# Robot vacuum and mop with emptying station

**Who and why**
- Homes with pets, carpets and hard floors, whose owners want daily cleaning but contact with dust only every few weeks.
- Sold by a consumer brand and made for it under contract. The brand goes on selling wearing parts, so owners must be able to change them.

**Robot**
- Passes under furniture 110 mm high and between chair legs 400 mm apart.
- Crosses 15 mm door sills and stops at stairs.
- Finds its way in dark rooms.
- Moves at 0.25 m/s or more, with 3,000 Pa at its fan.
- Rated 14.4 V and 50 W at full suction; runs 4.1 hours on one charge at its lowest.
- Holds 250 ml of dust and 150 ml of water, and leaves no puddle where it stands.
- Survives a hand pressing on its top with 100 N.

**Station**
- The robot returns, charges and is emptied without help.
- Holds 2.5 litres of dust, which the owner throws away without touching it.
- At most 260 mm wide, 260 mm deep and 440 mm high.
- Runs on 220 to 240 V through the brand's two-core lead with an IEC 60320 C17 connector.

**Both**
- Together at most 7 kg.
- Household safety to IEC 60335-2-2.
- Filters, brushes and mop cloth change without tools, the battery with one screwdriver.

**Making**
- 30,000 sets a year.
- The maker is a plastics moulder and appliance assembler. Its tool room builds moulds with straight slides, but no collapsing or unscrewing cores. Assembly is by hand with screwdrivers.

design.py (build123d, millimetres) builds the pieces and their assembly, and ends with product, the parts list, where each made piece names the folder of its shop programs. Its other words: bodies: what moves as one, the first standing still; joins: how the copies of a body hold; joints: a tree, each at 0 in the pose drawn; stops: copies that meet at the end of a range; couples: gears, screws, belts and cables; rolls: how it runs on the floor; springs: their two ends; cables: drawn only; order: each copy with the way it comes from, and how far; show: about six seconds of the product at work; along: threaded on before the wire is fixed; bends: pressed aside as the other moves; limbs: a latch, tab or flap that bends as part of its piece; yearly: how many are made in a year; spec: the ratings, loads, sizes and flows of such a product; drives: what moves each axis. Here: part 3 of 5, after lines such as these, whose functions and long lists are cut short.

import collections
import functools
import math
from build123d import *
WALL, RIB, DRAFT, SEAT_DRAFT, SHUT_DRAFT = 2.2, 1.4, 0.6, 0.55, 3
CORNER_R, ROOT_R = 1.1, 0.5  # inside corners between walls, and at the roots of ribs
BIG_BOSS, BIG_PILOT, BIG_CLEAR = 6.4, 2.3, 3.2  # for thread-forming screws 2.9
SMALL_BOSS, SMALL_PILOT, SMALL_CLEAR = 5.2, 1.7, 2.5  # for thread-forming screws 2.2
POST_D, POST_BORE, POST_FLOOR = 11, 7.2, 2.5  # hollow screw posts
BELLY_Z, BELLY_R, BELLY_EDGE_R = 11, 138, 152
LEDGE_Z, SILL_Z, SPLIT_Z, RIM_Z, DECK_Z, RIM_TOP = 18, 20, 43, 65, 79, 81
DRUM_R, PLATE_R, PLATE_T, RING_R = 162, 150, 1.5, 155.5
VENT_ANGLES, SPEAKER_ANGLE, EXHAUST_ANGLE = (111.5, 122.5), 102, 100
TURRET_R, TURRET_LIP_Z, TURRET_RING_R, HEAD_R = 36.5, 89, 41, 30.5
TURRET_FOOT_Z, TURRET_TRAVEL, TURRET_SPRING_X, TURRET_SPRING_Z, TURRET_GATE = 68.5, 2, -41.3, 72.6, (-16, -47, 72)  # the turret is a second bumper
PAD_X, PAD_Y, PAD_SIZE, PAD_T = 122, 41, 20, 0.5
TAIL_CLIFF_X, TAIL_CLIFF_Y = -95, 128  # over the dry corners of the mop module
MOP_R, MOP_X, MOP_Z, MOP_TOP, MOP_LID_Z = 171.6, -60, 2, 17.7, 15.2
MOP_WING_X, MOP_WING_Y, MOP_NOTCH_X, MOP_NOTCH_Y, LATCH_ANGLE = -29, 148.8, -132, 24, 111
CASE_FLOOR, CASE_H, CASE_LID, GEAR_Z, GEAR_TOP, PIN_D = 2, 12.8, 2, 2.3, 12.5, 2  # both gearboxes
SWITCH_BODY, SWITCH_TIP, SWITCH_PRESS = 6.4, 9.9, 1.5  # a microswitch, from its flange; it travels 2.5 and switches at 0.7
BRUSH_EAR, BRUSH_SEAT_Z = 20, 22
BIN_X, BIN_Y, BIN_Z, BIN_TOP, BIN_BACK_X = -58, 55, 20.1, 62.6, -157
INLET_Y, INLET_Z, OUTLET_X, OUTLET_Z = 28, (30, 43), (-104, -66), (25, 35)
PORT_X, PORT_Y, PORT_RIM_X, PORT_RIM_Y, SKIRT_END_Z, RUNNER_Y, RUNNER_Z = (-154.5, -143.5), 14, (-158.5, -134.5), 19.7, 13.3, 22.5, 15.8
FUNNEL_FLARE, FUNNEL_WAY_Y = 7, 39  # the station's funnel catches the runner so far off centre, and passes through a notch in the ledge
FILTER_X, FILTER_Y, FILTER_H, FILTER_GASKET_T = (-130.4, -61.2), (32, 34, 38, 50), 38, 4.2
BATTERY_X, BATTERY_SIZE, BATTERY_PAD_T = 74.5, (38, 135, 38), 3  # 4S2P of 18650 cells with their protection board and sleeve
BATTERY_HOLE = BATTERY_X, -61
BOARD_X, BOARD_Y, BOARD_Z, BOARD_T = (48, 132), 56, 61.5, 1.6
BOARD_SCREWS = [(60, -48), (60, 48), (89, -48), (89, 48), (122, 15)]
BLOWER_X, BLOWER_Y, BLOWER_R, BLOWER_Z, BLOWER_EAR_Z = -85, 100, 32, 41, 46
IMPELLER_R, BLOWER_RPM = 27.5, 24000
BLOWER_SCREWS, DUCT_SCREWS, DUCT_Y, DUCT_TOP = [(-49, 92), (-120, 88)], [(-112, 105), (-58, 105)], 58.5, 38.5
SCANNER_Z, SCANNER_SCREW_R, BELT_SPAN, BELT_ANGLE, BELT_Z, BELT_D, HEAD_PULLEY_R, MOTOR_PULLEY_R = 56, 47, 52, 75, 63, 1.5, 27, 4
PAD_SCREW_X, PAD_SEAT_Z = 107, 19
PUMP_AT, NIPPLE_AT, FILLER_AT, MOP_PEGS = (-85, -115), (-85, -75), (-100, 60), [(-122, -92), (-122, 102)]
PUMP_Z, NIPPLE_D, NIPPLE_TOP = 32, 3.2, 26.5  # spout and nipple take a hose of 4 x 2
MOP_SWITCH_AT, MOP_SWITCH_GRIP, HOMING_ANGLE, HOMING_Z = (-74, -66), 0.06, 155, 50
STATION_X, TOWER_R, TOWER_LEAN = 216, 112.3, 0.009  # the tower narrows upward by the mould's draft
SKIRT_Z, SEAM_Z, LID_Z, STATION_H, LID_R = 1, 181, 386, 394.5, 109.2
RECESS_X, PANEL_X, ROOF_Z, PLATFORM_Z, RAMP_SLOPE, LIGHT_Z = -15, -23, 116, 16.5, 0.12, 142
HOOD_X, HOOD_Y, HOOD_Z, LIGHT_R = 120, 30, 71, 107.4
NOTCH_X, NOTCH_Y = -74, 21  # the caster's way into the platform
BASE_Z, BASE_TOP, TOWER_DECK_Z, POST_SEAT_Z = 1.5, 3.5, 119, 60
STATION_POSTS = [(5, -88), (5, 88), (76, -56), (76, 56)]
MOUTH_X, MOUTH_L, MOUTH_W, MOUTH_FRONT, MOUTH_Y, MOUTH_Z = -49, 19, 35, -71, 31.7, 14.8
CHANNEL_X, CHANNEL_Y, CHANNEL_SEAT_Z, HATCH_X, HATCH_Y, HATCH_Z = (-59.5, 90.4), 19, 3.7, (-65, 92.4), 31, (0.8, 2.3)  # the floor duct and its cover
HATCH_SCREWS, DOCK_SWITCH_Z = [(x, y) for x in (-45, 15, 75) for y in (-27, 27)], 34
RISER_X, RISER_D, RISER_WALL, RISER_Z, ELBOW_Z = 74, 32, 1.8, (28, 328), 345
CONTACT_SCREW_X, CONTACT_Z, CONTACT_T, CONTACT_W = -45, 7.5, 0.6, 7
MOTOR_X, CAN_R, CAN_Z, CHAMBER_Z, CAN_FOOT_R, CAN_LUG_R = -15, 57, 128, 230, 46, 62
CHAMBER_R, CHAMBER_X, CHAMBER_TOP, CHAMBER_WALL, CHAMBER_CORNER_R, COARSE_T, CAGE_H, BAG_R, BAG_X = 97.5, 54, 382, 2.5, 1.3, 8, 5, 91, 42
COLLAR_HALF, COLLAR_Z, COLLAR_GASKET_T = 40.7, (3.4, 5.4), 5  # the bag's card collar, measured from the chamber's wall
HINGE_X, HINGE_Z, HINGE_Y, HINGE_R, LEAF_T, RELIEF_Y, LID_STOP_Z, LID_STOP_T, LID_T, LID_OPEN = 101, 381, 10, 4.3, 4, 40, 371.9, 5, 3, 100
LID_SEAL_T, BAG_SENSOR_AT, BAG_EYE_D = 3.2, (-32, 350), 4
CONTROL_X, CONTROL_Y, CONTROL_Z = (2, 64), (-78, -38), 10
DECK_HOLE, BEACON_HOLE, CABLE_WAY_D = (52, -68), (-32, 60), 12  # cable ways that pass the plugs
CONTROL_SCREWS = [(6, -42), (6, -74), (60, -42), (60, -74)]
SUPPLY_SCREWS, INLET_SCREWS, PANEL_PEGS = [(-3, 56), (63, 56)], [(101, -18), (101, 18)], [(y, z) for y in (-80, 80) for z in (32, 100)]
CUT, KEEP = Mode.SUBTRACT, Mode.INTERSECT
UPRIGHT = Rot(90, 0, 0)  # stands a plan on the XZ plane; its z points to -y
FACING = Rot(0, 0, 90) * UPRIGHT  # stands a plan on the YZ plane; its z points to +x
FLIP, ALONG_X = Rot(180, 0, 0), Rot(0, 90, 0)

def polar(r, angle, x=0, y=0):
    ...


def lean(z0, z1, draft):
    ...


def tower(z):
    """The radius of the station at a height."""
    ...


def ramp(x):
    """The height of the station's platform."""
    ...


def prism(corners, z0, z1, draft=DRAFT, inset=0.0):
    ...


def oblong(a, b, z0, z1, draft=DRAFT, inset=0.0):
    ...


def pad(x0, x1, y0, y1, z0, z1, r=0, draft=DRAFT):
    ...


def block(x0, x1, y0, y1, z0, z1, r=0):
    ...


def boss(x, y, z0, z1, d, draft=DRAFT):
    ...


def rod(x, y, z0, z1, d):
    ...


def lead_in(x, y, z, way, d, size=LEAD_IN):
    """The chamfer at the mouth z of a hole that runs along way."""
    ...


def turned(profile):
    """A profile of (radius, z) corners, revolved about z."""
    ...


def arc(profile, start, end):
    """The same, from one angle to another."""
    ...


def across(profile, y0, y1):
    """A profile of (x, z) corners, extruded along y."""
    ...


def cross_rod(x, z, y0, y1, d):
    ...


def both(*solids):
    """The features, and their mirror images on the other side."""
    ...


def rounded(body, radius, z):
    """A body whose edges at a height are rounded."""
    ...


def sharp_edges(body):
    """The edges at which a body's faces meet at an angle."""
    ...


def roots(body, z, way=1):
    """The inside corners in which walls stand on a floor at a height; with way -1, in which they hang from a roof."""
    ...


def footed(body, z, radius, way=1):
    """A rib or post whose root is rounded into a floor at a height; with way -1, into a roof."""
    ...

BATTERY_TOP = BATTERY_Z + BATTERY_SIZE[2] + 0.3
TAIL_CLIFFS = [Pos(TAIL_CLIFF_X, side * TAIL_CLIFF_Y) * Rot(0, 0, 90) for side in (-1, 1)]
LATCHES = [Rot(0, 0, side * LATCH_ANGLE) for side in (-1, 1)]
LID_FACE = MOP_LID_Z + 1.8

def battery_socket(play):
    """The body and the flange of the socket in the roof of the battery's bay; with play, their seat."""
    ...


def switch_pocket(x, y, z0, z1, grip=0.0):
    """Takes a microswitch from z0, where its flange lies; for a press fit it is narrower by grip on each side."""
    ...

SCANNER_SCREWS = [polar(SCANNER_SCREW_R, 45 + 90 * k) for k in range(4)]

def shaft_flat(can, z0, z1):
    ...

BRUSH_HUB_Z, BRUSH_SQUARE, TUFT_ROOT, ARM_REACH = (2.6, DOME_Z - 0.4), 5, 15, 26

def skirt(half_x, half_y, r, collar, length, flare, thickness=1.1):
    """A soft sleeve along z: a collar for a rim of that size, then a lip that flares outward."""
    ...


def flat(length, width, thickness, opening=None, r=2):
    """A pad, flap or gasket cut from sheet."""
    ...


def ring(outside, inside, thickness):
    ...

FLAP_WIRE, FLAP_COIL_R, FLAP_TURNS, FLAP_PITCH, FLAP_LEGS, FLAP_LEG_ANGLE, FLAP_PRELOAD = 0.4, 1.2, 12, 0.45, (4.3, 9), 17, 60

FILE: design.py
FLAP_COIL_Y = FLAP_PITCH * (FLAP_TURNS - FLAP_LEG_ANGLE / 360) / 2


def flap_leg(k):
    """The root and the tip of the leg on the bin (0) or on the flap (1)."""
    angle, y = (0, -FLAP_COIL_Y) if k else (FLAP_LEG_ANGLE, FLAP_COIL_Y)
    root = polar(FLAP_COIL_R, 90 + angle)
    return [Vector(x, y, z) for x, z in (root, polar(FLAP_LEGS[k], angle + 180 * k, *root))]


def make_flap_spring():
    end = FLAP_COIL_Y + FLAP_WIRE / 2
    with BuildPart() as spring:
        add(cross_rod(0, 0, -end, end, 2 * FLAP_COIL_R + FLAP_WIRE) - cross_rod(0, 0, -end, end, 2 * FLAP_COIL_R - FLAP_WIRE))
        add([Solid.make_cylinder(FLAP_WIRE / 2 - 0.01, FLAP_LEGS[k], Plane(root, z_dir=tip - root)) for k in (0, 1) for root, tip in [flap_leg(k)]])
    return spring.part


def make_port_seal():
    """Hangs round the port; the station's mouth bends its lip up by 1.5, give or take 1."""
    return skirt((PORT_RIM_X[1] - PORT_RIM_X[0]) / 2, PORT_RIM_Y, 3, 4.3, BIN_Z - SKIRT_END_Z, 32)


def duct_room():
    end = BLOWER_Y + 20
    return FLIP * UPRIGHT * rounded(pad(*OUTLET_X, -DUCT_TOP + 2, -SILL_Z - 2, DUCT_Y - 1, end, 2), 1, end)


def make_fan_duct():
    x0, x1 = OUTLET_X[0] - 2, OUTLET_X[1] + 2
    with BuildPart() as duct:
        add([pad(x0, x1, DUCT_Y + 1, BLOWER_Y + 22, 27, DUCT_TOP, 1), pad(x0, x1, DUCT_Y + 1, BLOWER_Y + 22, 27, SILL_Z, 1),
             *(pad(x0 - 3.5, x1 + 3.5, DUCT_Y, DUCT_Y + 2.2, 27, z) for z in (DUCT_TOP + 1.5, SILL_Z)),
             *(oblong((x, y, 3.2), (x + (4.6 if x < BLOWER_X else -4.6), y, 3.2), 27, 29, 0) for x, y in DUCT_SCREWS)])
        add([duct_room(), rod(BLOWER_X, BLOWER_Y, DUCT_TOP - 3, DUCT_TOP + 1, 28), *(rod(x, y, 20, 30, SMALL_CLEAR) for x, y in DUCT_SCREWS)], mode=CUT)
    return duct.part


# ================================================================ mop module
LATCH_R, LATCH_T, LATCH_ROOT, LATCH_END, LATCH_BARB, BUTTON_Z, MOP_PEG_TOP = 164, 1.4, 22.5, 30.5, 1.2, (4.6, 13), 24.5
DRIP_HOLES = [(-75, y) for y in (-90, -30, 30, 90)]  # so fine that they hold the water until the pump lets air in
WELD_Z, BULKHEAD_Y = MOP_LID_Z - 0.4, 117.9
TAPE_SIZE, TAPES = (10, 120, 0.6), [(-68, -75), (-68, 75), (-120, 0)]  # hook-and-loop tapes


def mop_plan(z0, z1, draft, inset):
    """The module's front edge, with its wings and the notch for the emptying port."""
    half = [(MOP_X, MOP_WING_Y, 0.5), (MOP_WING_X, MOP_WING_Y), (MOP_WING_X, 200), (-200, 200), (-200, MOP_NOTCH_Y), (MOP_NOTCH_X + 2, MOP_NOTCH_Y, 6)]
    return prism(half + [(x, -y, *r) for x, y, *r in half[::-1]], z0, z1, draft, inset)


def mop_body(inset, low):
    """The tank's outside; inset, the room in it from the height low."""
    top = MOP_TOP + bool(inset)
    taper = inset + 0.5 if inset else lean(low, top, SHUT_DRAFT)  # the mould's halves shut on the outside, in the buttons' notches
    bowl = turned([(0, low), (MOP_R - taper, low, 0 if low > 5 else max(3.4 - inset, 1.5)), (MOP_R - inset, top), (0, top)])
    nose = across([(MOP_WING_X - 14.5 - inset * 1.4, MOP_Z - 0.5), (MOP_WING_X + 2.5 - inset * 1.4, MOP_TOP + 2), (0, MOP_TOP + 2), (0, MOP_Z - 0.5)], -200, 200)
    return (bowl & mop_plan(top + 0.5, 0, 1, inset)) - nose


def energy_director():
    """A ridge round the water's room, which melts in the ultrasonic weld. The lid is drawn on its crest, before it has sunk by its height"""
    def side(way):
        out, rise = way * 0.38, (WELD_Z, MOP_LID_Z, way * 32)
        return boss(0, 0, *rise[:2], 2 * (MOP_R - 2.5 + out), rise[2]) & mop_plan(*rise, 2.25 - out) & pad(-200, 0, -BULKHEAD_Y - out, BULKHEAD_Y + out, *rise[:2], draft=rise[2])

    return side(1) - side(-1)


def tape(z0, z1, play=0.0):
    return block(-TAPE_SIZE[0] / 2 - play, TAPE_SIZE[0] / 2 + play, -TAPE_SIZE[1] / 2 - play, TAPE_SIZE[1] / 2 + play, z0, z1)


def tail_sights():
    """The openings through which the cliff sensors at the tail look down."""
    return [place * block(-4.5, 4.5, -8, 8, 0, 20, 2) for place in TAIL_CLIFFS]


def make_mop_tank():
    floor = MOP_Z + 1.8
    with BuildPart() as tank:
        add(mop_body(0, MOP_Z))
        room = mop_body(2.9, floor)
        add([room.fillet(0.9, sharp_edges(room).filter_by_position(Axis.Z, 0, MOP_TOP)), mop_body(1.3, WELD_Z), *(Pos(*at) * tape(0, MOP_Z + TAPE_SIZE[2], 0.2) for at in TAPES)], mode=CUT)
        inside = mop_body(1.8, MOP_Z + 0.8)
        latch_seat = LATCHES[1] * (pad(LATCH_R - 2, LATCH_R + LATCH_T + 2, LATCH_ROOT, LATCH_END + 2, floor - 0.5, BUTTON_Z[1])
                                   - block(LATCH_R, LATCH_R + LATCH_T, 0, LATCH_END + 0.2, BUTTON_Z[0], 20))
        add([*both(footed(pad(-140, MOP_X, BULKHEAD_Y - 0.9, BULKHEAD_Y + 0.9, floor - 0.5, WELD_Z), floor, ROOT_R) & inside, latch_seat & inside),
             *(boss(-95, y, floor - 0.5, WELD_Z, 3.5) for y in (-45, 0, 45)), energy_director()])
        add([*(place * pad(167, 175, -7.3, 7.3, BUTTON_Z[0] - 0.3, MOP_TOP + 1, draft=-DRAFT) for place in LATCHES), *(rod(x, y, 0, 5, 0.8) for x, y in DRIP_HOLES), *tail_sights()], mode=CUT)
    return tank.part


def make_mop_lid():
    top = LID_FACE
    with BuildPart() as lid:
        add(mop_body(1.45, MOP_LID_Z) & block(-200, 0, -200, 200, MOP_LID_Z, top))
        add([*(place * pad(169.5, MOP_R - 0.3, -7.2, 7.2, top, BUTTON_Z[1] + 0.3) for place in LATCHES),
             *(boss(x, y, top, LEDGE_Z, 8) for x, y in MOP_PEGS), *(boss(x, y, LEDGE_Z, MOP_PEG_TOP, 4.3) for x, y in MOP_PEGS)])
        add([*(place * block(LATCH_R - 1.6, LATCH_R + LATCH_T + LATCH_BARB + 0.4, -4.5, 4.5, 10, 20) for place in LATCHES), rod(*NIPPLE_AT, 10, 20, 8), rod(*FILLER_AT, 10, 20, 12),
             *(boss(x, y, MOP_LID_Z, 22, 2) for x, y in MOP_PEGS), *tail_sights()], mode=CUT)
    return lid.part


@functools.cache
def make_left_mop_latch():
    """A button and a catch on a leaf that bends from its seat at the rear; y is up, z outward."""
    low, high = BUTTON_Z
    out = MOP_R - 0.5 - LATCH_R
    with BuildPart() as latch:
        add([block(0, LATCH_END, low, high - 0.5, 0, LATCH_T), block(-4, 4, low, SILL_Z + 3.4, 0, LATCH_T), pad(-7, 7, low, high, 0, out, 0.6),
             FACING * Pos(0, 0, -4) * prism([(SILL_Z + 0.05, 1), (SILL_Z + 0.05, LATCH_T + LATCH_BARB), (SILL_Z + 0.7, LATCH_T + LATCH_BARB), (SILL_Z + 3.4, LATCH_T), (SILL_Z + 3.4, 1)], 0, 8, 0)])
        add([rounded(pad(-5.6, 5.6, low + 1.4, high - 1.4, -1, out - 1.7, 1), 0.7, out - 1.7), *(block(x - 0.5, x + 0.5, 0, 15, out - 0.4, out + 1) for x in (-2, 0, 2))], mode=CUT)
    return latch.part


def make_right_mop_latch():
    with BuildPart() as latch:
        add(make_left_mop_latch())
        mirror(about=Plane.YZ, mode=Mode.REPLACE)
    return latch.part


def stopper(hole, bore):
    """A soft bung for a hole in the mop's lid; z = 0 is the lid's top."""
    r = hole / 2 + 0.3
    with BuildPart() as bung:
        add(turned([(0, -4), (r - 0.6, -4), (r, -2.6), (r, 0), (r + 2, 0), (r + 2, 0.8), (0, 0.8)]))
        add(rod(0, 0, -5, 2, bore) if bore else boss(0, 0, -5, -0.8, hole - 4), mode=CUT)
    return bung.part


def make_filler_plug():
    return stopper(12, 0)


def make_air_grommet():
    return stopper(8, 4.4)


def make_mop_cloth():
    with BuildPart() as cloth:
        with BuildSketch():
            Circle(MOP_R - 1.5)
            with Locations((MOP_X - 2, 0)):
                Rectangle(400, 400, align=(Align.MIN, Align.CENTER), mode=CUT)
            with Locations((MOP_NOTCH_X + 2, 0)):
                RectangleRounded(100, 2 * MOP_NOTCH_Y, 6, align=(Align.MAX, Align.CENTER), mode=CUT)
            for side, align in ((-1, Align.MAX), (1, Align.MIN)):  # the corners under the cliff sensors
                with Locations((TAIL_CLIFF_X + 11, side * (TAIL_CLIFF_Y - 7))):
                    Rectangle(100, 100, align=(Align.MAX, align), mode=CUT)
        extrude(amount=MOP_Z)
    return cloth.part


# ================================================================ contacts, bent from strip
def bent_strip(path, thickness, radius, width):
    """Strip along a middle line of (x, z) points, with bends of that inside radius."""
    legs = [(Vector(*b) - Vector(*a)).normalized() for a, b in zip(path, path[1:])]

    def side(way):
        corners = []
        for point, u, v in zip(path, legs[:1] + legs, legs + legs[-1:]):
            corner = Vector(*point) + Vector(-u.Y - v.Y, u.X + v.X) * (way * thickness / 2 / (1 + u.dot(v)))
            turn = u.cross(v).Z * way
            corners.append((corner.X, corner.Y, 0 if u == v else radius + thickness * (turn < 0)))
        return corners

    return across(side(1) + side(-1)[::-1], -width / 2, width / 2)


PAD_BEND, CONTACT_BEND, PAD_Z = 0.5, 1.5, BELLY_Z - PAD_T
PAD_PATH = [(x - PAD_X, z + PAD_T / 2) for x, z in ((PAD_SCREW_X - 4, PAD_SEAT_Z), (PAD_X - PAD_SIZE / 2 + PAD_T / 2, PAD_SEAT_Z), (PAD_X - PAD_SIZE / 2 + PAD_T / 2, PAD_Z),
                                                    (PAD_X + PAD_SIZE / 2 - PAD_T / 2, PAD_Z), (PAD_X + PAD_SIZE / 2 - PAD_T / 2, PAD_Z + 5))]
CONTACT_TIP = PAD_X - STATION_X
CONTACT_PATH = [(x, z + CONTACT_T / 2) for x, z in ((CONTACT_SCREW_X + 5, CONTACT_Z), (CONTACT_SCREW_X - 6, CONTACT_Z), (CONTACT_TIP, PAD_Z - CONTACT_T + 0.11), (CONTACT_TIP - 6, CONTACT_Z - 1))]
CONTACT_SET = 3.4  # degrees by which the free leaf stands higher: 2.5 at its tip, for 1.1 N on the pad


def make_charging_pad():
    with BuildPart() as plate:
        add(bent_strip(PAD_PATH, PAD_T, PAD_BEND, PAD_SIZE))
        add(rod(PAD_SCREW_X - PAD_X, 0, 15, 25, SMALL_CLEAR), mode=CUT)
    return plate.part


def make_station_contact():
    with BuildPart() as leaf:
        add(bent_strip(CONTACT_PATH, CONTACT_T, CONTACT_BEND, CONTACT_W))
        add(rod(CONTACT_SCREW_X, 0, 5, 12, SMALL_CLEAR), mode=CUT)
    return leaf.part


def bare_board(xs, ys, screws, d):
    """A board about its own middle."""
    x, y = sum(xs) / 2, sum(ys) / 2
    with BuildPart() as board:
        with BuildSketch():
            RectangleRounded(xs[1] - xs[0], ys[1] - ys[0], 3)
            with Locations([(sx - x, sy - y) for sx, sy in screws]):
                Circle(d / 2, mode=CUT)
        extrude(amount=BOARD_T)
    return board.part


def make_main_board():
    return bare_board(BOARD_X, (-BOARD_Y, BOARD_Y), BOARD_SCREWS, BIG_CLEAR)


def make_station_board():
    return bare_board(CONTROL_X, CONTROL_Y, CONTROL_SCREWS, 2.7)


# ================================================================ station
CAN_FEET = [polar(CAN_FOOT_R, angle, MOTOR_X) for angle in (60, 180, 300)]
CAN_LUGS = [polar(CAN_LUG_R, 45 + 90 * k, MOTOR_X) for k in range(4)]


def tower_body(z0, z1, inset=0.0):
    return turned([(0, z0), (tower(z0) - inset, z0), (tower(z1) - inset, z1), (0, z1)])


def recess(inset=0.0):
    """The mouth that takes the robot's nose; inset, the panel's share of it."""
    return across([(-140, ramp(-140) + inset), (RECESS_X - inset, PLATFORM_Z + inset, 6), (RECESS_X - inset, ROOF_Z - inset, 6), (-140, ROOF_Z + 1.25 - inset)], -140, 140)


def hood(inset):
    section = [(90, SKIRT_Z - inset), (HOOD_X + 0.3 - inset, SKIRT_Z - inset), (HOOD_X - 0.3 - inset, HOOD_Z - 7 - inset * 0.7, 8 - inset), (102, HOOD_Z + 5 - inset * 1.2), (90, HOOD_Z + 5 - inset * 1.2)]
    return across(section, -50, 50) & pad(80, 130, -HOOD_Y + inset, HOOD_Y - inset, SKIRT_Z - 3, HOOD_Z + 6)


def panel_holes():
    """One round hole locates the panel; its other pegs lie in slots. The beacon's lead and the dock switch pass the wall."""
    depth = RECESS_X - 1, RECESS_X + 5
    slots = [oblong((y - 0.5, z, 2.3), (y + 0.5, z, 2.3), *depth, 0) for y, z in PANEL_PEGS[1:]]
    return [FACING * hole for hole in (rod(*PANEL_PEGS[0], *depth, 4), *slots, rod(*BEACON_HOLE, *depth, CABLE_WAY_D), block(-7, 11, DOCK_SWITCH_Z - 4.5, DOCK_SWITCH_Z + 4.5, *depth, 1))]


def light_hole():
    return FACING * rod(0, LIGHT_Z, -125, -105, 3.1)


def shell_notches():
    """For the caster, the mains plug and its cord, and under the hood's lifted edge. The mould's halves shut on each other along their sides, which lean for it"""
    return [pad(-140, NOTCH_X, -NOTCH_Y, NOTCH_Y, 0, 20, 6, SHUT_DRAFT), pad(112, 140, -15, 15, 0, 24.5, draft=SHUT_DRAFT), pad(113, 140, -140, 140, 0, 5, draft=SHUT_DRAFT),
            across([(109.2, 0), (116.7, 0), (116, 13, 2), (109.9, 13, 2)], -140, 140)]


def hood_vents():
    return [FACING * block(-22, 22, z, z + 3, HOOD_X - 4, HOOD_X + 5, 1) for z in range(27, 57, 6)]


def locating_rib():
    """Stands on the deck, with its root rounded into the wall; its tongue enters the upper shell."""
    wall, tongue = tower(TOWER_DECK_Z) - 3.05, tower(SEAM_Z) - WALL - 0.1
    side = [(104.5, TOWER_DECK_Z - 1), (109.2, TOWER_DECK_Z - 1), (109.2, SEAM_Z - 0.5), (tongue, SEAM_Z - 0.5), (tongue - 0.15, SEAM_Z + 7), (105.5, SEAM_Z + 7)]
    half = [(100, 1.25), (wall, 1.25, ROOT_R), (wall + 0.3, 4), (wall + 3, 4)]
    return across(side, -5, 5) & prism(half + [(x, -y, *r) for x, y, *r in half[::-1]], TOWER_DECK_Z - 2, SEAM_Z + 8, 0.52)


@functools.cache
def make_lower_shell():
    under = lambda x: ramp(x) - 2.1
    column = across([(-130, -1), (-130, under(-130)), (RECESS_X + 2.1, under(RECESS_X + 2.1), 8), (RECESS_X + 3.1, ROOF_Z + 0.8), (140, ROOF_Z + 0.8), (140, -1)], -140, 140)
    room = (tower_body(0, SEAM_Z, 2.3) & column) - pad(-140, NOTCH_X + 2, -NOTCH_Y - 2, NOTCH_Y + 2, 20, -1, 8)
    rooms = [body.fillet(CORNER_R, sharp_edges(body).filter_by_position(Axis.Z, 0.5, SEAM_Z)) for body in (room, hood(2))]
    with BuildPart() as shell:
        add(turned([(0, SKIRT_Z), (tower(SKIRT_Z), SKIRT_Z), (tower(SEAM_Z), SEAM_Z, 0.6), (0, SEAM_Z)]))
        add(hood(0))
        fillet(shell.edges(Select.NEW).filter_by_position(Axis.Z, SKIRT_Z + 1, SEAM_Z), CORNER_R)  # the hood blends into the tower
        add([recess(), *rooms, boss(0, 0, TOWER_DECK_Z, SEAM_Z + 1, 2 * (tower(TOWER_DECK_Z) - 3), -0.52)], mode=CUT)
        add([*(s for x, y in STATION_POSTS for s in (boss(x, y, TOWER_DECK_Z - 1, POST_SEAT_Z + 11, POST_D), boss(x, y, POST_SEAT_Z + 11, POST_SEAT_Z, BIG_BOSS + 0.6))),
             *(boss(x, y, TOWER_DECK_Z - 1, CAN_Z, BIG_BOSS) for x, y in CAN_FEET)])
        fillet(roots(shell.part, TOWER_DECK_Z) + roots(shell.part, ROOF_Z + 0.8, -1).filter_by(lambda edge: edge.is_closed), CORNER_R)
        with PolarLocations(0, 8, 22.5):
            add(locating_rib())
        add([*(boss(x, y, TOWER_DECK_Z + 1, POST_SEAT_Z + 13, POST_BORE + 0.2) for x, y in STATION_POSTS), *(rod(x, y, POST_SEAT_Z, POST_SEAT_Z + 10, BIG_PILOT) for x, y in STATION_POSTS),
             *(rod(x, y, CAN_Z, TOWER_DECK_Z, BIG_PILOT) for x, y in CAN_FEET), rod(RISER_X, 0, 110, 125, RISER_D + 1), rod(*DECK_HOLE, 110, 125, CABLE_WAY_D),
             *(block(x, x + 5, -30, 30, 110, TOWER_DECK_Z + 0.5, 2) for x in range(-4, 48, 9)),
             pad(MOUTH_FRONT - 0.5, -5, -MOUTH_Y - 0.4, MOUTH_Y + 0.4, 5, PLATFORM_Z + 6),
             *both(block(CONTACT_TIP - 7.5, CONTACT_SCREW_X - 14, PAD_Y - 4.5, PAD_Y + 4.5, 2.5, 20)),
             *panel_holes(), light_hole(), *hood_vents(), *shell_notches()], mode=CUT)
    return shell.part


PANEL_WINDOW, PANEL_GATE_Z = (-57, 57, 48, 74), 15.6
PANEL_LAY = (Pos(RECESS_X, 0, 0) * Rot(0, 0, -90) * UPRIGHT).inverse()
DOCK_SWITCH_SEAT = RECESS_X - PANEL_X + 2.2 - SWITCH_TIP  # its plunger stands out by 2.2; only the tail of a robot that has backed in reaches it


def make_dock_panel():
    """Lies on its back here: x across the station, y up, z toward the robot. The pockets are the mark that the scanner steers by."""
    depth = RECESS_X - PANEL_X
    with BuildPart() as panel:
        add(PANEL_LAY * (recess(0.1) & tower_body(0, SEAM_Z, 0.05) & block(PANEL_X, 0, -120, 120, 0, 130)))
        add([rounded(pad(-107, 107, PLATFORM_Z + 1.8, ROOF_Z - 2.2, -1, depth - 2, 1.5), 1, depth - 2), pad(-107, 107, 0, 130, -1, 3.5)], mode=CUT)
        add([pad(x - 11.8, x + 11.8, 74.2, 105.8, depth - 1, 1.2, 2) for x in (-42, 0, 42)])
        fillet(roots(panel.part, depth - 2, -1), 1)
        add([*(boss(-y, z, depth - 1, 0.1, 6) for y, z in PANEL_PEGS), *(Pos(-y, z) * boss(0, 0, 0.1, -4, 3.9, 2) for y, z in PANEL_PEGS),
             Pos(0, DOCK_SWITCH_Z) * pad(-10, 6, -4.5, 4.5, depth - 1, DOCK_SWITCH_SEAT)])
        add(pad(-3, 3, PANEL_GATE_Z, PANEL_GATE_Z + 1.5, depth, depth - 2))  # a land for the gate, over the emptying mouth
        add([*(rounded(pad(x - 10, x + 10, 76, 104, depth + 1, 3, 1), 0.8, 3) for x in (-42, 0, 42)), block(*PANEL_WINDOW, depth - 0.5, depth + 1, 1), block(-18, 18, 54, 68, 0, depth, 1),
             *(boss(-y, z, -4, depth - 2, 2) for y, z in PANEL_PEGS), switch_pocket(0, DOCK_SWITCH_Z, DOCK_SWITCH_SEAT, DOCK_SWITCH_SEAT + SWITCH_BODY + 0.05),
             rod(0, DOCK_SWITCH_Z, 0, depth, 2.6)], mode=CUT)
    return panel.part


def make_beacon_window():
    return flat(PANEL_WINDOW[1] - PANEL_WINDOW[0] - 0.3, PANEL_WINDOW[3] - PANEL_WINDOW[2] - 0.3, 0.5, r=1)


def hatch(z0, z1, play=0.0):
    """The outline of the duct's cover."""
    return block(HATCH_X[0] - play, HATCH_X[1] + play, -HATCH_Y - play, HATCH_Y + play, z0, z1, 3 + play)


def channel(wall, z0):
    """The floor duct: low under the platform, high behind the panel. With a wall it is the outside."""
    (front, rear), y = CHANNEL_X, CHANNEL_Y + wall
    low, high = MOUTH_Z - 1.5 + wall * 1.5 / 1.8, RISER_Z[0] - 1.8 + wall
    return [rounded(pad(front - wall, 5, -y, y, z0, low, 2 + wall), CORNER_R, low), rounded(pad(-6 - wall, rear + wall, -y - 0.02, y + 0.02, z0, high, 2 + wall), CORNER_R + wall, high)]


def make_station_base():
    """Has the floor duct in it, open underneath, and the mouth with a funnel for the bin's runner."""
    low, roof = BASE_TOP - 0.5, RISER_Z[0]
    bevel = lambda less: across([(-80, 0), (0, 0), (0, MOUTH_Z - less), (MOUTH_FRONT + 4 + less / 4, MOUTH_Z - less), (-80, MOUTH_Z - 6.5 - less * 1.1)], -40, 40)
    wings = pad(MOUTH_FRONT + 1.8, -14, 1.8 - MOUTH_Y, MOUTH_Y - 1.8, BASE_Z, MOUTH_Z, 1.2) & bevel(1.5)
    wings = wings.cut(pad(CHANNEL_X[0] - 1.8, 0, -CHANNEL_Y - 1.8, CHANNEL_Y + 1.8, CHANNEL_SEAT_Z, MOUTH_Z, 3.8, -DRAFT), *(boss(x, y, CHANNEL_SEAT_Z, MOUTH_Z, SMALL_BOSS + 1, -DRAFT) for x, y in HATCH_SCREWS[:2]))
    wings = [wing.fillet(0.8, sharp_edges(wing).filter_by_position(Axis.Z, MOUTH_Z - 4, MOUTH_Z)) for wing in wings.solids()]
    (front_duct, rear_duct), guide = channel(1.8, low), RUNNER_Y + 0.4
    socket_r = RISER_D / 2 + 1.9
    socket = Pos(RISER_X, 0) * turned([(0, roof - 3), (socket_r + 0.95, roof - 3), (socket_r + 0.9, roof), (socket_r, roof, 0.8), (socket_r - 0.13, roof + 12), (0, roof + 12)])
    socket &= pad(0, CHANNEL_X[1] + 1.8, -30, 30, low, roof + 13)
    funnel = prism([(-40, guide + FUNNEL_FLARE), (-31, guide), (PANEL_X - 0.4, guide), (PANEL_X - 0.4, guide + 1.6), (-30.5, guide + 1.6), (-39.1, guide + FUNNEL_FLARE + 1.3)], MOUTH_Z - 0.5, BIN_Z - 0.7)
    with BuildPart() as base:
        with BuildSketch(Plane.XY.offset(BASE_Z)):
            Circle(tower(BASE_TOP) - 3)
            with Locations((-92, 0)):
                Rectangle(100, 300, align=(Align.MAX, Align.CENTER), mode=CUT)
            with Locations((NOTCH_X + 2.4, 0)):
                RectangleRounded(100, 2 * NOTCH_Y + 4.8, 8, align=(Align.MAX, Align.CENTER), mode=CUT)
        extrude(amount=BASE_TOP - BASE_Z)
        add([hatch(low, CHANNEL_SEAT_Z + 1.8, 1.5), rear_duct, *(boss(x, y, low, POST_SEAT_Z, POST_D + 1) for x, y in STATION_POSTS),
             *(boss(x, y, low, CONTROL_Z, SMALL_BOSS) for x, y in CONTROL_SCREWS + SUPPLY_SCREWS + INLET_SCREWS + HATCH_SCREWS[2:])])
        fillet(roots(base.part, BASE_TOP) + roots(base.part, CHANNEL_SEAT_Z + 1.8), CORNER_R)
        add([pad(MOUTH_FRONT, -12.2, -MOUTH_Y, MOUTH_Y, low, MOUTH_Z, 3) & bevel(0), front_duct, socket, *both(funnel)])
        add([*both(pad(CONTACT_SCREW_X - 2.6, CONTACT_SCREW_X + 2.6, PAD_Y - 4.4, PAD_Y + 4.4, low, CONTACT_Z)),
             *both(*(pad(CONTACT_SCREW_X - 2.4, CONTACT_SCREW_X + 2.4, PAD_Y + side * 4.4 - 0.8, PAD_Y + side * 4.4 + 0.8, low, CONTACT_Z + 1.2) for side in (-1, 1)))])
        add([rounded(hatch(BASE_Z, CHANNEL_SEAT_Z, 0.2), ROOT_R, CHANNEL_SEAT_Z), *channel(0, low), *wings, block(MOUTH_X - MOUTH_L / 2, MOUTH_X + MOUTH_L / 2, -MOUTH_W / 2, MOUTH_W / 2, 10, MOUTH_Z, 2),
             boss(RISER_X, 0, roof, roof + 13, RISER_D + 0.1, -0.52), lead_in(RISER_X, 0, roof + 12, -1, RISER_D + 0.3, 0.6), rod(RISER_X, 0, 20, roof, RISER_D - 2 * RISER_WALL)], mode=CUT)
        add([*(boss(x, y, BASE_Z, POST_SEAT_Z - POST_FLOOR, 8) for x, y in STATION_POSTS), *(rod(x, y, 55, 65, BIG_CLEAR) for x, y in STATION_POSTS),
             *(rod(x, y, CHANNEL_SEAT_Z, CONTROL_Z, SMALL_PILOT) for x, y in HATCH_SCREWS),
             *(rod(x, y, CONTROL_Z, BASE_TOP, SMALL_PILOT) for x, y in CONTROL_SCREWS + SUPPLY_SCREWS + INLET_SCREWS), *both(rod(CONTACT_SCREW_X, PAD_Y, BASE_Z, CONTACT_Z, SMALL_PILOT))], mode=CUT)
    return base.part


def make_duct_cover():
    """Comes off underneath, so that a clog can be cleared."""
    with BuildPart() as cover:
        add([hatch(*HATCH_Z), *(rod(x, y, HATCH_Z[0], CHANNEL_SEAT_Z, 7) for x, y in HATCH_SCREWS)])
        add([s for x, y in HATCH_SCREWS for s in (rod(x, y, 0, HATCH_Z[0] + 1.8, 4.6), rod(x, y, 0, 5, SMALL_CLEAR))], mode=CUT)
    return cover.part


DUCT_GASKET_X = CHANNEL_X[0] - 3, HATCH_X[1]


def make_duct_gasket():
    length = DUCT_GASKET_X[1] - DUCT_GASKET_X[0]
    return flat(length, 2 * CHANNEL_Y + 7, 2, (length - 6.4, 2 * CHANNEL_Y))


def make_riser():
    return ring(RISER_D, RISER_D - 2 * RISER_WALL, RISER_Z[1] - RISER_Z[0])


INLET_WALL_X = CHAMBER_X - CHAMBER_WALL - lean(CHAMBER_TOP + 3, ELBOW_Z, DRAFT)
INLET_WALL = Pos(INLET_WALL_X, 0, ELBOW_Z) * Rot(0, DRAFT, 0) * Rot(0, 0, -90) * UPRIGHT  # y up the chamber's flat wall, z into the chamber
SPIGOT_X, SPIGOT_D = INLET_WALL_X + 0.2 - RISER_X, 30


def elbow_bore():
    return FACING * boss(0, ELBOW_Z, SPIGOT_X - 1, 0, SPIGOT_D - 4)


def make_elbow():
    """About the riser's axis. The riser is glued in it, and slides into the base dry."""
    low, r = RISER_Z[1] - 10, RISER_D / 2
    with BuildPart() as elbow:
        add([turned([(0, low), (r + 1.9, low), (r + 2.2, ELBOW_Z), (r + 1.9, ELBOW_Z + 17.5, 12), (0, ELBOW_Z + 17.5)]), FACING * rod(0, ELBOW_Z, SPIGOT_X, 0, SPIGOT_D)])
        add([turned([(0, low), (r + 0.2, low), (r + 0.08, RISER_Z[1] + 1.5), (r - 0.8, RISER_Z[1] + 1.5), (r - 1.5, ELBOW_Z + 15, 9), (0, ELBOW_Z + 15)]), elbow_bore()], mode=CUT)
    return elbow.part


def make_motor_can():
    """About the motor's axis. Carries the motor in rubber, and the bag chamber above it."""
    floor = CAN_Z + WALL
    with BuildPart() as can:
        add([rounded(boss(0, 0, CHAMBER_Z, CAN_Z, 2 * CAN_R), CORNER_R + 2, CAN_Z), rod(0, 0, CHAMBER_Z - WALL, CHAMBER_Z, 2 * CAN_LUG_R + 9)])
        add(boss(0, 0, CHAMBER_Z, floor, 2 * (CAN_R - 2)), mode=CUT)
        add(boss(0, 0, floor - 1, floor + 12, 44) - boss(0, 0, floor, floor + 13, 40, -DRAFT))
        fillet(roots(can.part, floor) + roots(can.part, CHAMBER_Z - WALL, -1), CORNER_R)
        fillet(can.faces().sort_by(Axis.Z)[-1].inner_wires()[0].edges(), CORNER_R + 2)
        add([boss(x - MOTOR_X, y, CHAMBER_Z - 1, CHAMBER_Z - 11, BIG_BOSS) for x, y in CAN_LUGS])
        fillet(roots(can.part, CHAMBER_Z - WALL, -1), ROOT_R)
        with PolarLocations(36, 6, 30):
            add(rod(0, 0, CAN_Z, floor, 22), mode=CUT)
        add([*(rod(x - MOTOR_X, y, CAN_Z, floor, BIG_CLEAR) for x, y in CAN_FEET), *(rod(x - MOTOR_X, y, CHAMBER_Z, CHAMBER_Z - 10, BIG_PILOT) for x, y in CAN_LUGS)], mode=CUT)
    return can.part


MOTOR_Z = CAN_Z + 8, 147, 188, CHAMBER_Z - 10  # bearing boss, stator, fan housing, its top


def make_motor_foot():
    floor = CAN_Z + WALL
    with BuildPart() as foot:
        add(turned([(6, floor), (20.1, floor, CORNER_R + 0.2), (20.25, floor + 15), (14.6, floor + 15), (14.6, MOTOR_Z[0]), (6, MOTOR_Z[0])]))
    return foot.part


def make_motor_seal():
    top = MOTOR_Z[3]
    with BuildPart() as seal:
        add(turned([(24, top), (50.9, top), (50.9, top - 9), (CAN_R - 2.1, top - 9), (CAN_R - 2, top + 3), (37, top + 3), (36, CHAMBER_Z + 1), (32, CHAMBER_Z + 1), (31, top + 3), (24, top + 3)]))
    return seal.part


def chamber_body(inset, z0, z1):
    return boss(0, 0, z0, z1, 2 * (CHAMBER_R - inset)) & pad(-120, CHAMBER_X - inset, -120, 120, z0 + 0.5, z1 - 1)


def chamber_inlet():
    return FACING * rod(0, ELBOW_Z, CHAMBER_X - 6, CHAMBER_X + 2, SPIGOT_D + 0.1)


def bag_eye(end):
    """The hole through which the bag sensor sees the collar. The sensor is glued over it, airtight."""
    return FACING * rod(*BAG_SENSOR_AT, CHAMBER_X - 6, end, BAG_EYE_D)


LEAVES = [HINGE_Y + k * (LEAF_T + 0.1) for k in range(4)]  # the chamber's cheeks and the lid's knuckles take turns
HINGE_PIN, BRACKET_X, BRACKET_Z = (3, 16), 93.5, LID_STOP_Z - LID_STOP_T - 1
FILTER_TOP = CHAMBER_Z + WALL + COARSE_T


def hinge_hole(d):
    return cross_rod(HINGE_X, HINGE_Z, -LEAVES[3] - LEAF_T, LEAVES[3] + LEAF_T, d)


def hinge_bracket():
    """Fills the shell's relief at the rear. The mould's halves shut on its outside and its ends."""
    ends = pad(80, 120, -RELIEF_Y + 0.2, RELIEF_Y - 0.2, CHAMBER_TOP, BRACKET_Z, draft=SHUT_DRAFT)
    return boss(0, 0, CHAMBER_TOP, BRACKET_Z, 219, SHUT_DRAFT) & ends & pad(BRACKET_X, 120, -50, 50, CHAMBER_TOP, BRACKET_Z)


def flute(inset):
    """A hollow rib that stiffens the flat wall against the suction, and guides the bag's holder; inset, its groove."""
    rib_ = pad(BAG_X + 0.2 + inset, 75, COLLAR_HALF + 2.9 + inset, 59.6 - inset, CHAMBER_Z, CHAMBER_TOP + 3)
    return rib_.fillet(CHAMBER_CORNER_R + WALL - inset, rib_.edges().sort_by(SortBy.LENGTH)[-4:])

def chamber_shape(outside):
    """The chamber's outside, or the room in it, with the two flutes and with its corners rounded."""
    inset, low, top = (0, CHAMBER_Z, CHAMBER_TOP) if outside else (CHAMBER_WALL, CHAMBER_Z + WALL, CHAMBER_TOP + 2.5)
    body = chamber_body(inset, top, low).cut(*both(flute(WALL if outside else 0)))
    body = body.fillet(CHAMBER_CORNER_R + WALL * outside, sharp_edges(body).filter_by_position(Axis.Z, low + 1, top - 1))
    return rounded(body, CORNER_R + WALL * outside, low)


def grille():
    """Slots of 4 over the motor's eye, which no child's finger passes."""
    return [s for x in range(-27, 28, 6) for s in both(block(MOTOR_X + x - 2, MOTOR_X + x + 2, 1, math.sqrt(30.5 ** 2 - (abs(x) + 2) ** 2), CHAMBER_Z, CHAMBER_Z + WALL))]


@functools.cache
def make_bag_chamber():
    top, floor, ledge = CHAMBER_TOP + 2, CHAMBER_Z + WALL, LID_STOP_Z - 1
    cheek = across([(BRACKET_X + 0.5, ledge - 1), (HINGE_X + 3.3, ledge - 1), (HINGE_X + 3.15, HINGE_Z + HINGE_R, 3), (BRACKET_X + 0.7, HINGE_Z + HINGE_R, 1)], 0, 40)
    stand_off = pad(66, 94.5, -0.9, 0.9, floor - 0.5, FILTER_TOP + CAGE_H) + pad(BAG_R + 0.2, 96, -1.6, 1.6, floor - 0.5, 330)
    with BuildPart() as chamber:
        add([chamber_shape(True), rod(0, 0, CHAMBER_TOP, top, 211) & block(-120, BRACKET_X + 2, -120, 120, 0, 400)])
        fillet(roots(chamber.part, CHAMBER_TOP, -1), CORNER_R)
        # the hinge's cheeks stand on a ledge, and the open lid stops on a pad at the foot of the inner ones
        add([hinge_bracket() - pad(BRACKET_X + 2.1, 125, -50, 50, ledge, top, draft=-DRAFT),
             *both(*(cheek & pad(90, 115, y, y + LEAF_T, ledge - 1, top + 2) for y in LEAVES[::2]), hinge_bracket() & block(HINGE_X, 120, HINGE_Y + 0.1, HINGE_Y + LEAF_T - 0.1, ledge - 1, LID_STOP_Z))])
        fillet(roots(chamber.part, CHAMBER_TOP, -1).sort_by(SortBy.LENGTH)[-1], CORNER_R)
        add([chamber_shape(False), chamber_inlet(), bag_eye(CHAMBER_X + 2), hinge_hole(HINGE_PIN[0] + 0.15)], mode=CUT)
        fillet(chamber.faces().filter_by_position(Axis.Z, top - 0.01, top + 0.01).sort_by(SortBy.AREA)[-1].inner_wires()[0].edges(), 1.5)  # as far as the lid's seal leaves room
        add(boss(MOTOR_X, 0, floor - 1, FILTER_TOP, 94) - boss(MOTOR_X, 0, floor, FILTER_TOP + 1, 90, -DRAFT))
        fillet(roots(chamber.part, floor), CORNER_R)
        # ribs keep the bag off the floor and the wall, so that all of it breathes; two more carry its holder
        inside = chamber_body(1.5, top, CHAMBER_Z)
        add([*((Rot(0, 0, angle) * stand_off) & inside for angle in range(75, 286, 30)), *both(pad(44, 54, 13.5, 16.5, floor - 0.5, ELBOW_Z - COLLAR_HALF - 2.35) & inside)])
        fillet(chamber.edges(Select.NEW).filter_by_position(Axis.Z, floor - 1, 295), ROOT_R)
        add([*grille(), *(rod(x, y, CHAMBER_Z, floor, BIG_CLEAR) for x, y in CAN_LUGS)], mode=CUT)
    return chamber.part


def make_filter_cage():
    """Lies on the ring round the coarse filter, whose top is z = 0, and is centred by it; the air passes between its fins, under the bag."""
    with BuildPart() as cage:
        add([ring(98, 89, 1.6), ring(52, 48.8, 1.6), ring(12, 8.4, 3), Pos(0, 0, -3) * ring(98, 94.8, 3)])
        with PolarLocations(0, 12):
            add(pad(5, 48, -0.8, 0.8, 0, CAGE_H))
    return cage.part


def holder_body():
    """The mould's halves shut on its open end."""
    half, top = COLLAR_HALF + 2.3, COLLAR_Z[1] + 2.1
    return pad(-half, half, -half, 40, 0, top, 2) & pad(-50, 50, -50, 27, 0, top, draft=SHUT_DRAFT)


def make_bag_holder():
    """A frame, open at the top, whose lips hold the bag's collar against the gasket. It lies on the chamber's wall."""
    half, lip = COLLAR_HALF + 0.3, COLLAR_Z[1] + 0.1
    with BuildPart() as holder:
        add(holder_body())
        add([rounded(pad(-half, half, -half, 40, -1, lip, 1), ROOT_R, lip), block(-half + 5, half - 5, -half + 5, 40, 0, 10, 3)], mode=CUT)
    return holder.part


def make_collar_gasket():
    return ring(44, SPIGOT_D + 1, COLLAR_GASKET_T)


def make_coarse_filter():
    return ring(90, 0, COARSE_T)


def shell_reliefs():
    """For the hinge at the rear, and for a finger under the lid at the front."""
    return [pad(85, 120, -RELIEF_Y, RELIEF_Y, BRACKET_Z - 0.3, LID_Z + 1, draft=-DRAFT), block(-120, -105.9, -40, 40, CHAMBER_TOP, LID_Z + 1)]


def top_shell_room():
    """Under the ledge. Beside the hinge's relief the wall leans more, as the mould's halves shut on each other there."""
    knee, ledge = BRACKET_Z - 0.5, CHAMBER_TOP - 2
    r = tower(knee) - WALL
    return turned([(0, SEAM_Z), (tower(SEAM_Z) - WALL, SEAM_Z), (r, knee), (r - lean(knee, ledge, SHUT_DRAFT), ledge, CORNER_R), (0, ledge)])


def make_top_shell():
    with BuildPart() as shell:
        add(turned([(100, SEAM_Z), (tower(SEAM_Z), SEAM_Z, 0.6), (tower(LID_Z), LID_Z, 0.7), (tower(LID_Z) - 2, LID_Z), (tower(LID_Z) - 2.1, CHAMBER_TOP), (100, CHAMBER_TOP)]))
        add([top_shell_room(), *shell_reliefs()], mode=CUT)
    return shell.part


def seal_line(inset, z0, z1, draft):
    """The chamber's mouth, grown by -inset."""
    return boss(0, 0, z0, z1, 2 * (CHAMBER_R - inset), draft) & pad(-120, CHAMBER_X - inset, -120, 120, z0, z1, draft=draft)


def make_lid_seal():
    with BuildPart() as seal:
        add(seal_line(-6.5, 0, LID_SEAL_T, 0))
        add(seal_line(1, 0, LID_SEAL_T, 0), mode=CUT)
    return seal.part


def make_station_lid():
    """Has no catch: its weight shuts it, with its rib just in the seal. The motor's suction then draws lid and chamber together, and so squeezes the seal."""
    under = STATION_H - LID_T
    knuckle = across([(HINGE_X - HINGE_R, HINGE_Z - HINGE_R, HINGE_R - 0.1), (HINGE_X + HINGE_R, HINGE_Z - HINGE_R, HINGE_R - 0.1), (HINGE_X + HINGE_R + 0.15, under + 1), (HINGE_X - HINGE_R - 0.15, under + 1)], 0, 40)
    root, mouth = under + 0.5, boss(0, 0, under + 0.5, CHAMBER_TOP, 2 * (BAG_R + 2)) & pad(-120, BAG_X + 0.5, -120, 120, under + 0.5, CHAMBER_TOP)
    ribs = [*(pad(x - 0.9, x + 0.9, -100, 100, root, CHAMBER_TOP) for x in range(-70, 15, 28)), *(pad(-100, 100, y - 0.9, y + 0.9, root, CHAMBER_TOP) for y in range(-70, 71, 28))]
    with BuildPart() as lid:
        add(turned([(0, under), (LID_R - 2.2, under), (LID_R - 2, LID_Z), (LID_R, LID_Z), (LID_R - 0.15, STATION_H, 1.2), (0, STATION_H)]))
        add([seal_line(-3.7, under + 0.5, CHAMBER_TOP + 5, DRAFT) - seal_line(-1.9, under + 1, CHAMBER_TOP + 4, -DRAFT),
             *(s & mouth for s in ribs), *(s for y in LEAVES[1::2] for s in both(knuckle & pad(90, 115, y, y + LEAF_T, under + 1.5, 370),
                                                                                  pad(CHAMBER_X + 3, HINGE_X - 3, y + 1.1, y + LEAF_T - 1.1, root, CHAMBER_TOP + 5.2)))])
        add(hinge_hole(HINGE_PIN[0] - 0.02), mode=CUT)
    return lid.part


# ================================================================ bought parts
def screw(d, length, head, height):
    """A pan head screw with a cross recess; the origin lies under its head."""
    with BuildPart() as piece:
        add(turned([(0, -length), (d * 0.2, -length), (d / 2, -length + d * 0.4), (d / 2, 0), (head / 2, 0), (head / 2, height * 0.58), (head * 0.33, height), (0, height)]))
        add([Rot(0, 0, angle) * block(-head * 0.27, head * 0.27, -d * 0.1, d * 0.1, height * 0.4, height) for angle in (0, 90)], mode=CUT)
    return piece.part


def solid(*features, less=()):
    with BuildPart() as piece:
        add(list(features))
        if less:
            add(list(less), mode=CUT)
    return piece.part


def pin(d, length):
    return solid(turned([(0, 0), (d * 0.4, 0), (d / 2, d / 10), (d / 2, length - d / 10), (d * 0.4, length), (0, length)]))


def bearing_rings(bore, outside, width):
    race = bore + 0.32 * (outside - bore)
    return ring(race, bore, width), ring(outside, race + 0.4, width)


def motor_case(can):
    """A brushed motor behind its face at z = 0, with two tapped holes."""
    d, length, nose = can.d, can.length, can.nose
    rear = [rod(0, 0, -length - 1.5, -length, 8), block(-9, 9, -12, 8, -length - 2.7, -length - 1.5, 2), block(-6, 6, -12, -7, -length - 7, -length - 2.7)] if can.encoder else \
        [block(x - 1.4, x + 1.4, -0.3, 0.3, -length - 4, -length) for x in (-10, 10)]
    return solid(turned([(0, -length), (d / 2, -length, 0.8), (d / 2, 0, 0.8), (nose / 2, 0), (nose / 2, 1.7), (0, 1.7)]), *rear,
                 less=[rod(0, 0, -length - 5, 3, can.shaft + 0.1), rod(0, 0, -length + 2, -4.5, d * 0.62), *both(rod(0, can.screw_r, -4, 0, can.thread))])


def motor_rotor(can):
    d, length = can.d, can.length
    magnet = [rod(0, 0, -length - 5.5, -length - 3.2, 11)] if can.encoder else []
    return solid(rod(0, 0, -length - (5.5 if can.encoder else 0), 7.1, can.shaft), rod(0, 0, -length + 2.1, -4.6, d * 0.62 - 0.6), *magnet, less=[shaft_flat(can, GEAR_Z, 8)])


def make_brush_motor():
    return solid(rod(0, 0, BRUSH_SEAT_Z - 7, BRUSH_SEAT_Z + 8, 32), rod(0, 0, BRUSH_SEAT_Z + 8, BRUSH_SEAT_Z + 25, 30), rod(0, 0, BRUSH_SEAT_Z + 25, BRUSH_SEAT_Z + 27, 8),
                 oblong((-BRUSH_EAR, 0, 3), (BRUSH_EAR, 0, 3), BRUSH_SEAT_Z, BRUSH_SEAT_Z + 1.6, 0), rod(0, 0, 11, BRUSH_SEAT_Z, 12),
                 less=[rod(0, 0, 10, 20, 7.3), rod(0, 0, 20, 22.2, 11), *(rod(x, 0, 20, 25, SMALL_CLEAR) for x in (-BRUSH_EAR, BRUSH_EAR))])


def make_brush_shaft():
    """Square and slit, with two barbs that click under the brush. They slope both ways, so that a pull frees it."""
    half, face = BRUSH_SQUARE / 2, BRUSH_HUB_Z[0] + 2
    barbs = across([(-half, face + 0.08), (half, face + 0.08), (half + 0.45, face - 0.7), (half - 0.2, face - 1.8), (-half + 0.2, face - 1.8), (-half - 0.45, face - 0.7)], -half, half)
    return solid(rod(0, 0, BRUSH_HUB_Z[1], 20.1, 7.2), rod(0, 0, 20.1, 22.1, 10.6), block(-half, half, -half, half, face, BRUSH_HUB_Z[1]), barbs, less=[block(-1.1, 1.1, -5, 5, 0, 14)])


def make_blower():
    top = BLOWER_Z + 20
    way = Rot(0, 0, EXHAUST_ANGLE)
    within = rod(-BLOWER_X, -BLOWER_Y, 0, 80, 2 * 168.5)
    ears = [oblong((x - BLOWER_X, y - BLOWER_Y, 3.6), (0, 0, 5), BLOWER_EAR_Z, BLOWER_EAR_Z + 2, 0) for x, y in BLOWER_SCREWS]
    return solid(turned([(0, BLOWER_Z), (BLOWER_R, BLOWER_Z, 4), (BLOWER_R, top, 4), (0, top)]), way * block(0, 70, -24, 2, BLOWER_Z + 0.5, top - 1) & within, *ears,
                 rod(0, 0, top, top + 6, 30), block(-14, 14, -17, 17, top + 6, top + 7.5, 3),
                 less=[rod(0, 0, BLOWER_Z + 1.5, top - 1.5, 2 * BLOWER_R - 4), way * block(0, 75, -22.5, 0.5, BLOWER_Z + 2, top - 2.5), rod(0, 0, BLOWER_Z, BLOWER_Z + 2, 26),
                       rod(0, 0, top - 2, top + 2, 4.1), rod(0, 0, top + 1, top + 5, 24), *(rod(x - BLOWER_X, y - BLOWER_Y, 40, 50, BIG_CLEAR) for x, y in BLOWER_SCREWS)])


def impeller(r, z0, z1, count):
    """A disc at z1 with swept blades that reach to z0."""
    back = z1 - math.copysign(1.5, z1 - z0)
    blade = prism([polar(r * 0.4, 0), polar(r, 28), polar(r, 30.5), polar(r * 0.4, 7)], z0, back, 0)
    return [rod(0, 0, back, z1, 2 * r), *(Rot(0, 0, 360 * k / count) * blade for k in range(count))]


def make_blower_rotor():
    top = BLOWER_Z + 20
    return solid(*impeller(IMPELLER_R, BLOWER_Z + 4, top - 1.7, 9), rod(0, 0, top - 3, top + 2, 4), rod(0, 0, top + 1.1, top + 4.9, 23))


SCANNER_MOTOR = Rot(0, 0, BELT_ANGLE - 90) * Pos(0, BELT_SPAN)
SCANNER_MOTOR_SCREWS, SCANNER_FACE = (-8, 8), TURRET_FOOT_Z - 0.1


def make_scanner_frame():
    top, face = SCANNER_Z + 2, SCANNER_FACE
    plan = (0, 0, 35), (*polar(BELT_SPAN, BELT_ANGLE), 15)
    return solid(oblong(*plan, SCANNER_Z, top + 2, 0) - oblong(*plan, top, 70, 0, 1.5), rod(0, 0, top, BELT_Z - 2.1, 24), rod(0, 0, top, 68, 17), rod(0, 0, 68, 70, 20),
                 *(oblong((x, y, 5.5), (x * 0.66, y * 0.66, 6), SCANNER_Z, top, 0) for x, y in SCANNER_SCREWS), *(rod(x, y, SCANNER_Z, face, 11) for x, y in SCANNER_SCREWS),
                 block(22, 32, -6, 6, SCANNER_Z - 7, SCANNER_Z),
                 less=[*(SCANNER_MOTOR * rod(x, 0, 50, 60, d) for x, d in ((0, 10), *((x, 2.7) for x in SCANNER_MOTOR_SCREWS))),
                       *(rod(x, y, SCANNER_Z, face - 1.6, 6.6) for x, y in SCANNER_SCREWS), *(rod(x, y, SCANNER_Z, face, BIG_CLEAR) for x, y in SCANNER_SCREWS)])


def pulley(r, bore=0):
    return turned([(bore, BELT_Z - 2), (r + 1, BELT_Z - 2), (r + 1, BELT_Z - 1), (r, BELT_Z - 0.85), (r, BELT_Z + 0.85), (r + 1, BELT_Z + 1), (r + 1, BELT_Z + 2), (bore, BELT_Z + 2)])


def optics_pocket():
    return Rot(0, 0, -122) * FACING * block(-8.5, 8.5, 80.5, 91, 20, 35, 3)


def make_scanner_head():
    return solid(pulley(HEAD_PULLEY_R), turned([(0, BELT_Z + 2), (HEAD_R, BELT_Z + 2), (HEAD_R, 96, 2), (0, 96)]),
                 less=[rod(0, 0, 55, 68, 17.1), rod(0, 0, 67.9, 70.1, 20.4), optics_pocket()])


def make_scanner_optics():
    return solid(optics_pocket() & rod(0, 0, 70, 95, 2 * HEAD_R - 2), less=[Rot(0, 0, -122) * FACING * rod(x, 85.5, 27, 35, d) for x, d in ((-3.5, 6), (4, 4))])


def make_scanner_motor():
    return solid(turned([(0, SCANNER_Z - 12), (12.2, SCANNER_Z - 12, 0.6), (12.2, SCANNER_Z, 0.6), (0, SCANNER_Z)]),
                 less=[rod(0, 0, SCANNER_Z - 3, 60, 2.1), rod(0, 0, SCANNER_Z - 10, SCANNER_Z - 2, 13), *(rod(x, 0, SCANNER_Z - 3.5, 60, 2.5) for x in SCANNER_MOTOR_SCREWS)])


def make_scanner_pulley():
    return solid(pulley(MOTOR_PULLEY_R), rod(0, 0, SCANNER_Z - 5, BELT_Z, 2), rod(0, 0, SCANNER_Z - 9.9, SCANNER_Z - 2.1, 12.4))


def make_scanner_belt():
    """Stretched by 14 % over its pulleys."""
    wheels = (0, 0, HEAD_PULLEY_R), (*polar(BELT_SPAN, BELT_ANGLE), MOTOR_PULLEY_R)
    z = BELT_Z - BELT_D / 2, BELT_Z + BELT_D / 2
    return solid(oblong(*wheels, *z, 0, -BELT_D), less=[oblong(*wheels, *z, 0)])


def wall_sensor(half, lenses, face):
    """Sits in a notch of the front wall, whose edges lie between its back and its face (half width, bottom, top)."""
    spread = lambda width: (-math.degrees(width / DRUM_R), math.degrees(width / DRUM_R))
    band = lambda r0, r1, z0, z1, width: arc([(r0, z0), (r1, z0), (r1, z1), (r0, z1)], *spread(width))
    return solid(band(157 if half > 10 else 158.4, 159.6, SPLIT_Z - 1.5, 60.5, half + 1.4), band(159, 163, SPLIT_Z, 58.9, half - 0.4), band(162.4, 163.4, *face[1:], face[0]),
                 less=[FACING * rod(y, z, 162, 165, 3) for y, z in lenses])


def make_homing_sensor():
    """Sits in a notch of the rear wall, and sees the station's beacon through the bin's smoked wall."""
    band = lambda r0, r1, z, half: arc([(r0, z), (r1, z), (r1, RIM_Z - 0.2), (r0, RIM_Z - 0.2)], -half, half)
    return solid(band(162, 165.6, HOMING_Z - 2, 2.6), band(165, 168, HOMING_Z, 1.9), band(167.6, 168.8, HOMING_Z - 2, 2.6), less=[FACING * rod(0, 54, 167.8, 170, 4)])


def make_cliff_sensor():
    return solid(pad(-3.5, 3.5, -8.5, 8.5, 25, 18.5, 1.5), block(-4.5, 4.5, -6.5, 6.5, 24, 26.5, 1), less=[rod(0, y, 18, 21, 4) for y in (-4, 4)])


def make_bumper_sensor():
    return solid(block(-3, 15, -3.4, 2.6, SILL_Z, SILL_Z + 1.6), block(4, 15, -3.4, 2.6, SILL_Z, 29), less=[rod(0, 0, 15, 25, SMALL_CLEAR), block(6, 16, -1.3, 1.3, SILL_Z + 1.6, 30)])


def make_switch(pressed):
    """A microswitch about the seat of its flange, with its plunger pointing down."""
    return solid(block(-8.4, 4.4, -2.9, 2.9, -SWITCH_BODY, 0), block(-9.4, 5.4, -2.9, 2.9, 0, 2), rod(0, 0, pressed + 0.02 - SWITCH_TIP, -1, 2),
                 *(block(x - 0.4, x + 0.4, -0.3, 0.3, 1.5, 5) for x in (-7, -2, 3)))


def make_battery():
    d, length, _ = BATTERY_SIZE
    return solid(across([(-d / 2, 0, 9), (d / 2, 0, 9), (d / 2, d, 9), (-d / 2, d, 9)], -length / 2, length / 2))


def make_battery_socket():
    """Three sprung contacts meet the pads on the pack, so that the pack is changed from its door."""
    x, y = BATTERY_HOLE
    return solid(*battery_socket(0), *(block(x + dx - 1, x + dx + 1, y - 2, y + 2, BATTERY_TOP - 0.3, BATTERY_TOP) for dx in (-4, 0, 4)))


def make_pump():
    return solid(cross_rod(0, 2, -16, 16, 15), oblong((-14, 0, 3), (14, 0, 3), 0, 1.6, 0), cross_rod(0, 7.5, 16, 21, NIPPLE_D), less=[rod(x, 0, -1, 3, SMALL_CLEAR) for x in (-14, 14)])


def make_speaker():
    return solid(FACING * turned([(0, 0), (6, 0), (6, 2), (10, 3.4), (10, 4.6), (8.5, 4.6), (3, 3.2), (0, 3.6)]))


def make_hepa_filter():
    length, depth = FILTER_X[1] - FILTER_X[0] - 0.2, FILTER_Y[3] - FILTER_Y[2]
    pleats = [across([(x - 1.7, z), (x + 1.7, z), (x, depth / 2 + (depth / 2 - z) * 0.6)], -FILTER_H / 2 + 2, FILTER_H / 2 - 2) for k in range(-7, 8) for x, z in ((4.2 * k - 1, 0), (4.2 * k + 1.1, depth))]
    return solid(block(-length / 2, length / 2, -FILTER_H / 2, FILTER_H / 2, 0, depth), less=pleats)


def make_vacuum_motor():
    boss_z, stator, fan, top = MOTOR_Z
    return solid(turned([(0, boss_z), (15, boss_z), (15, stator), (36, stator + 4), (36, fan), (52, fan), (52, top, 2), (0, top)]), *both(block(-7, 7, 30, 46, stator + 4, stator + 16)),
                 less=[rod(0, 0, stator + 8, fan - 5, 40), rod(0, 0, boss_z + 3, fan + 8, 8.1), rod(0, 0, fan + 4, top - 1.5, 100), rod(0, 0, top - 2, top, 36),
                       *(rod(*polar(43, 45 * k), fan - 1, fan + 5, 11) for k in range(8))])


def make_vacuum_rotor():
    boss_z, stator, fan, top = MOTOR_Z
    return solid(rod(0, 0, boss_z + 3.1, fan + 13, 8), rod(0, 0, stator + 8.1, fan - 5.1, 39), *impeller(44, top - 5, fan + 11, 9))
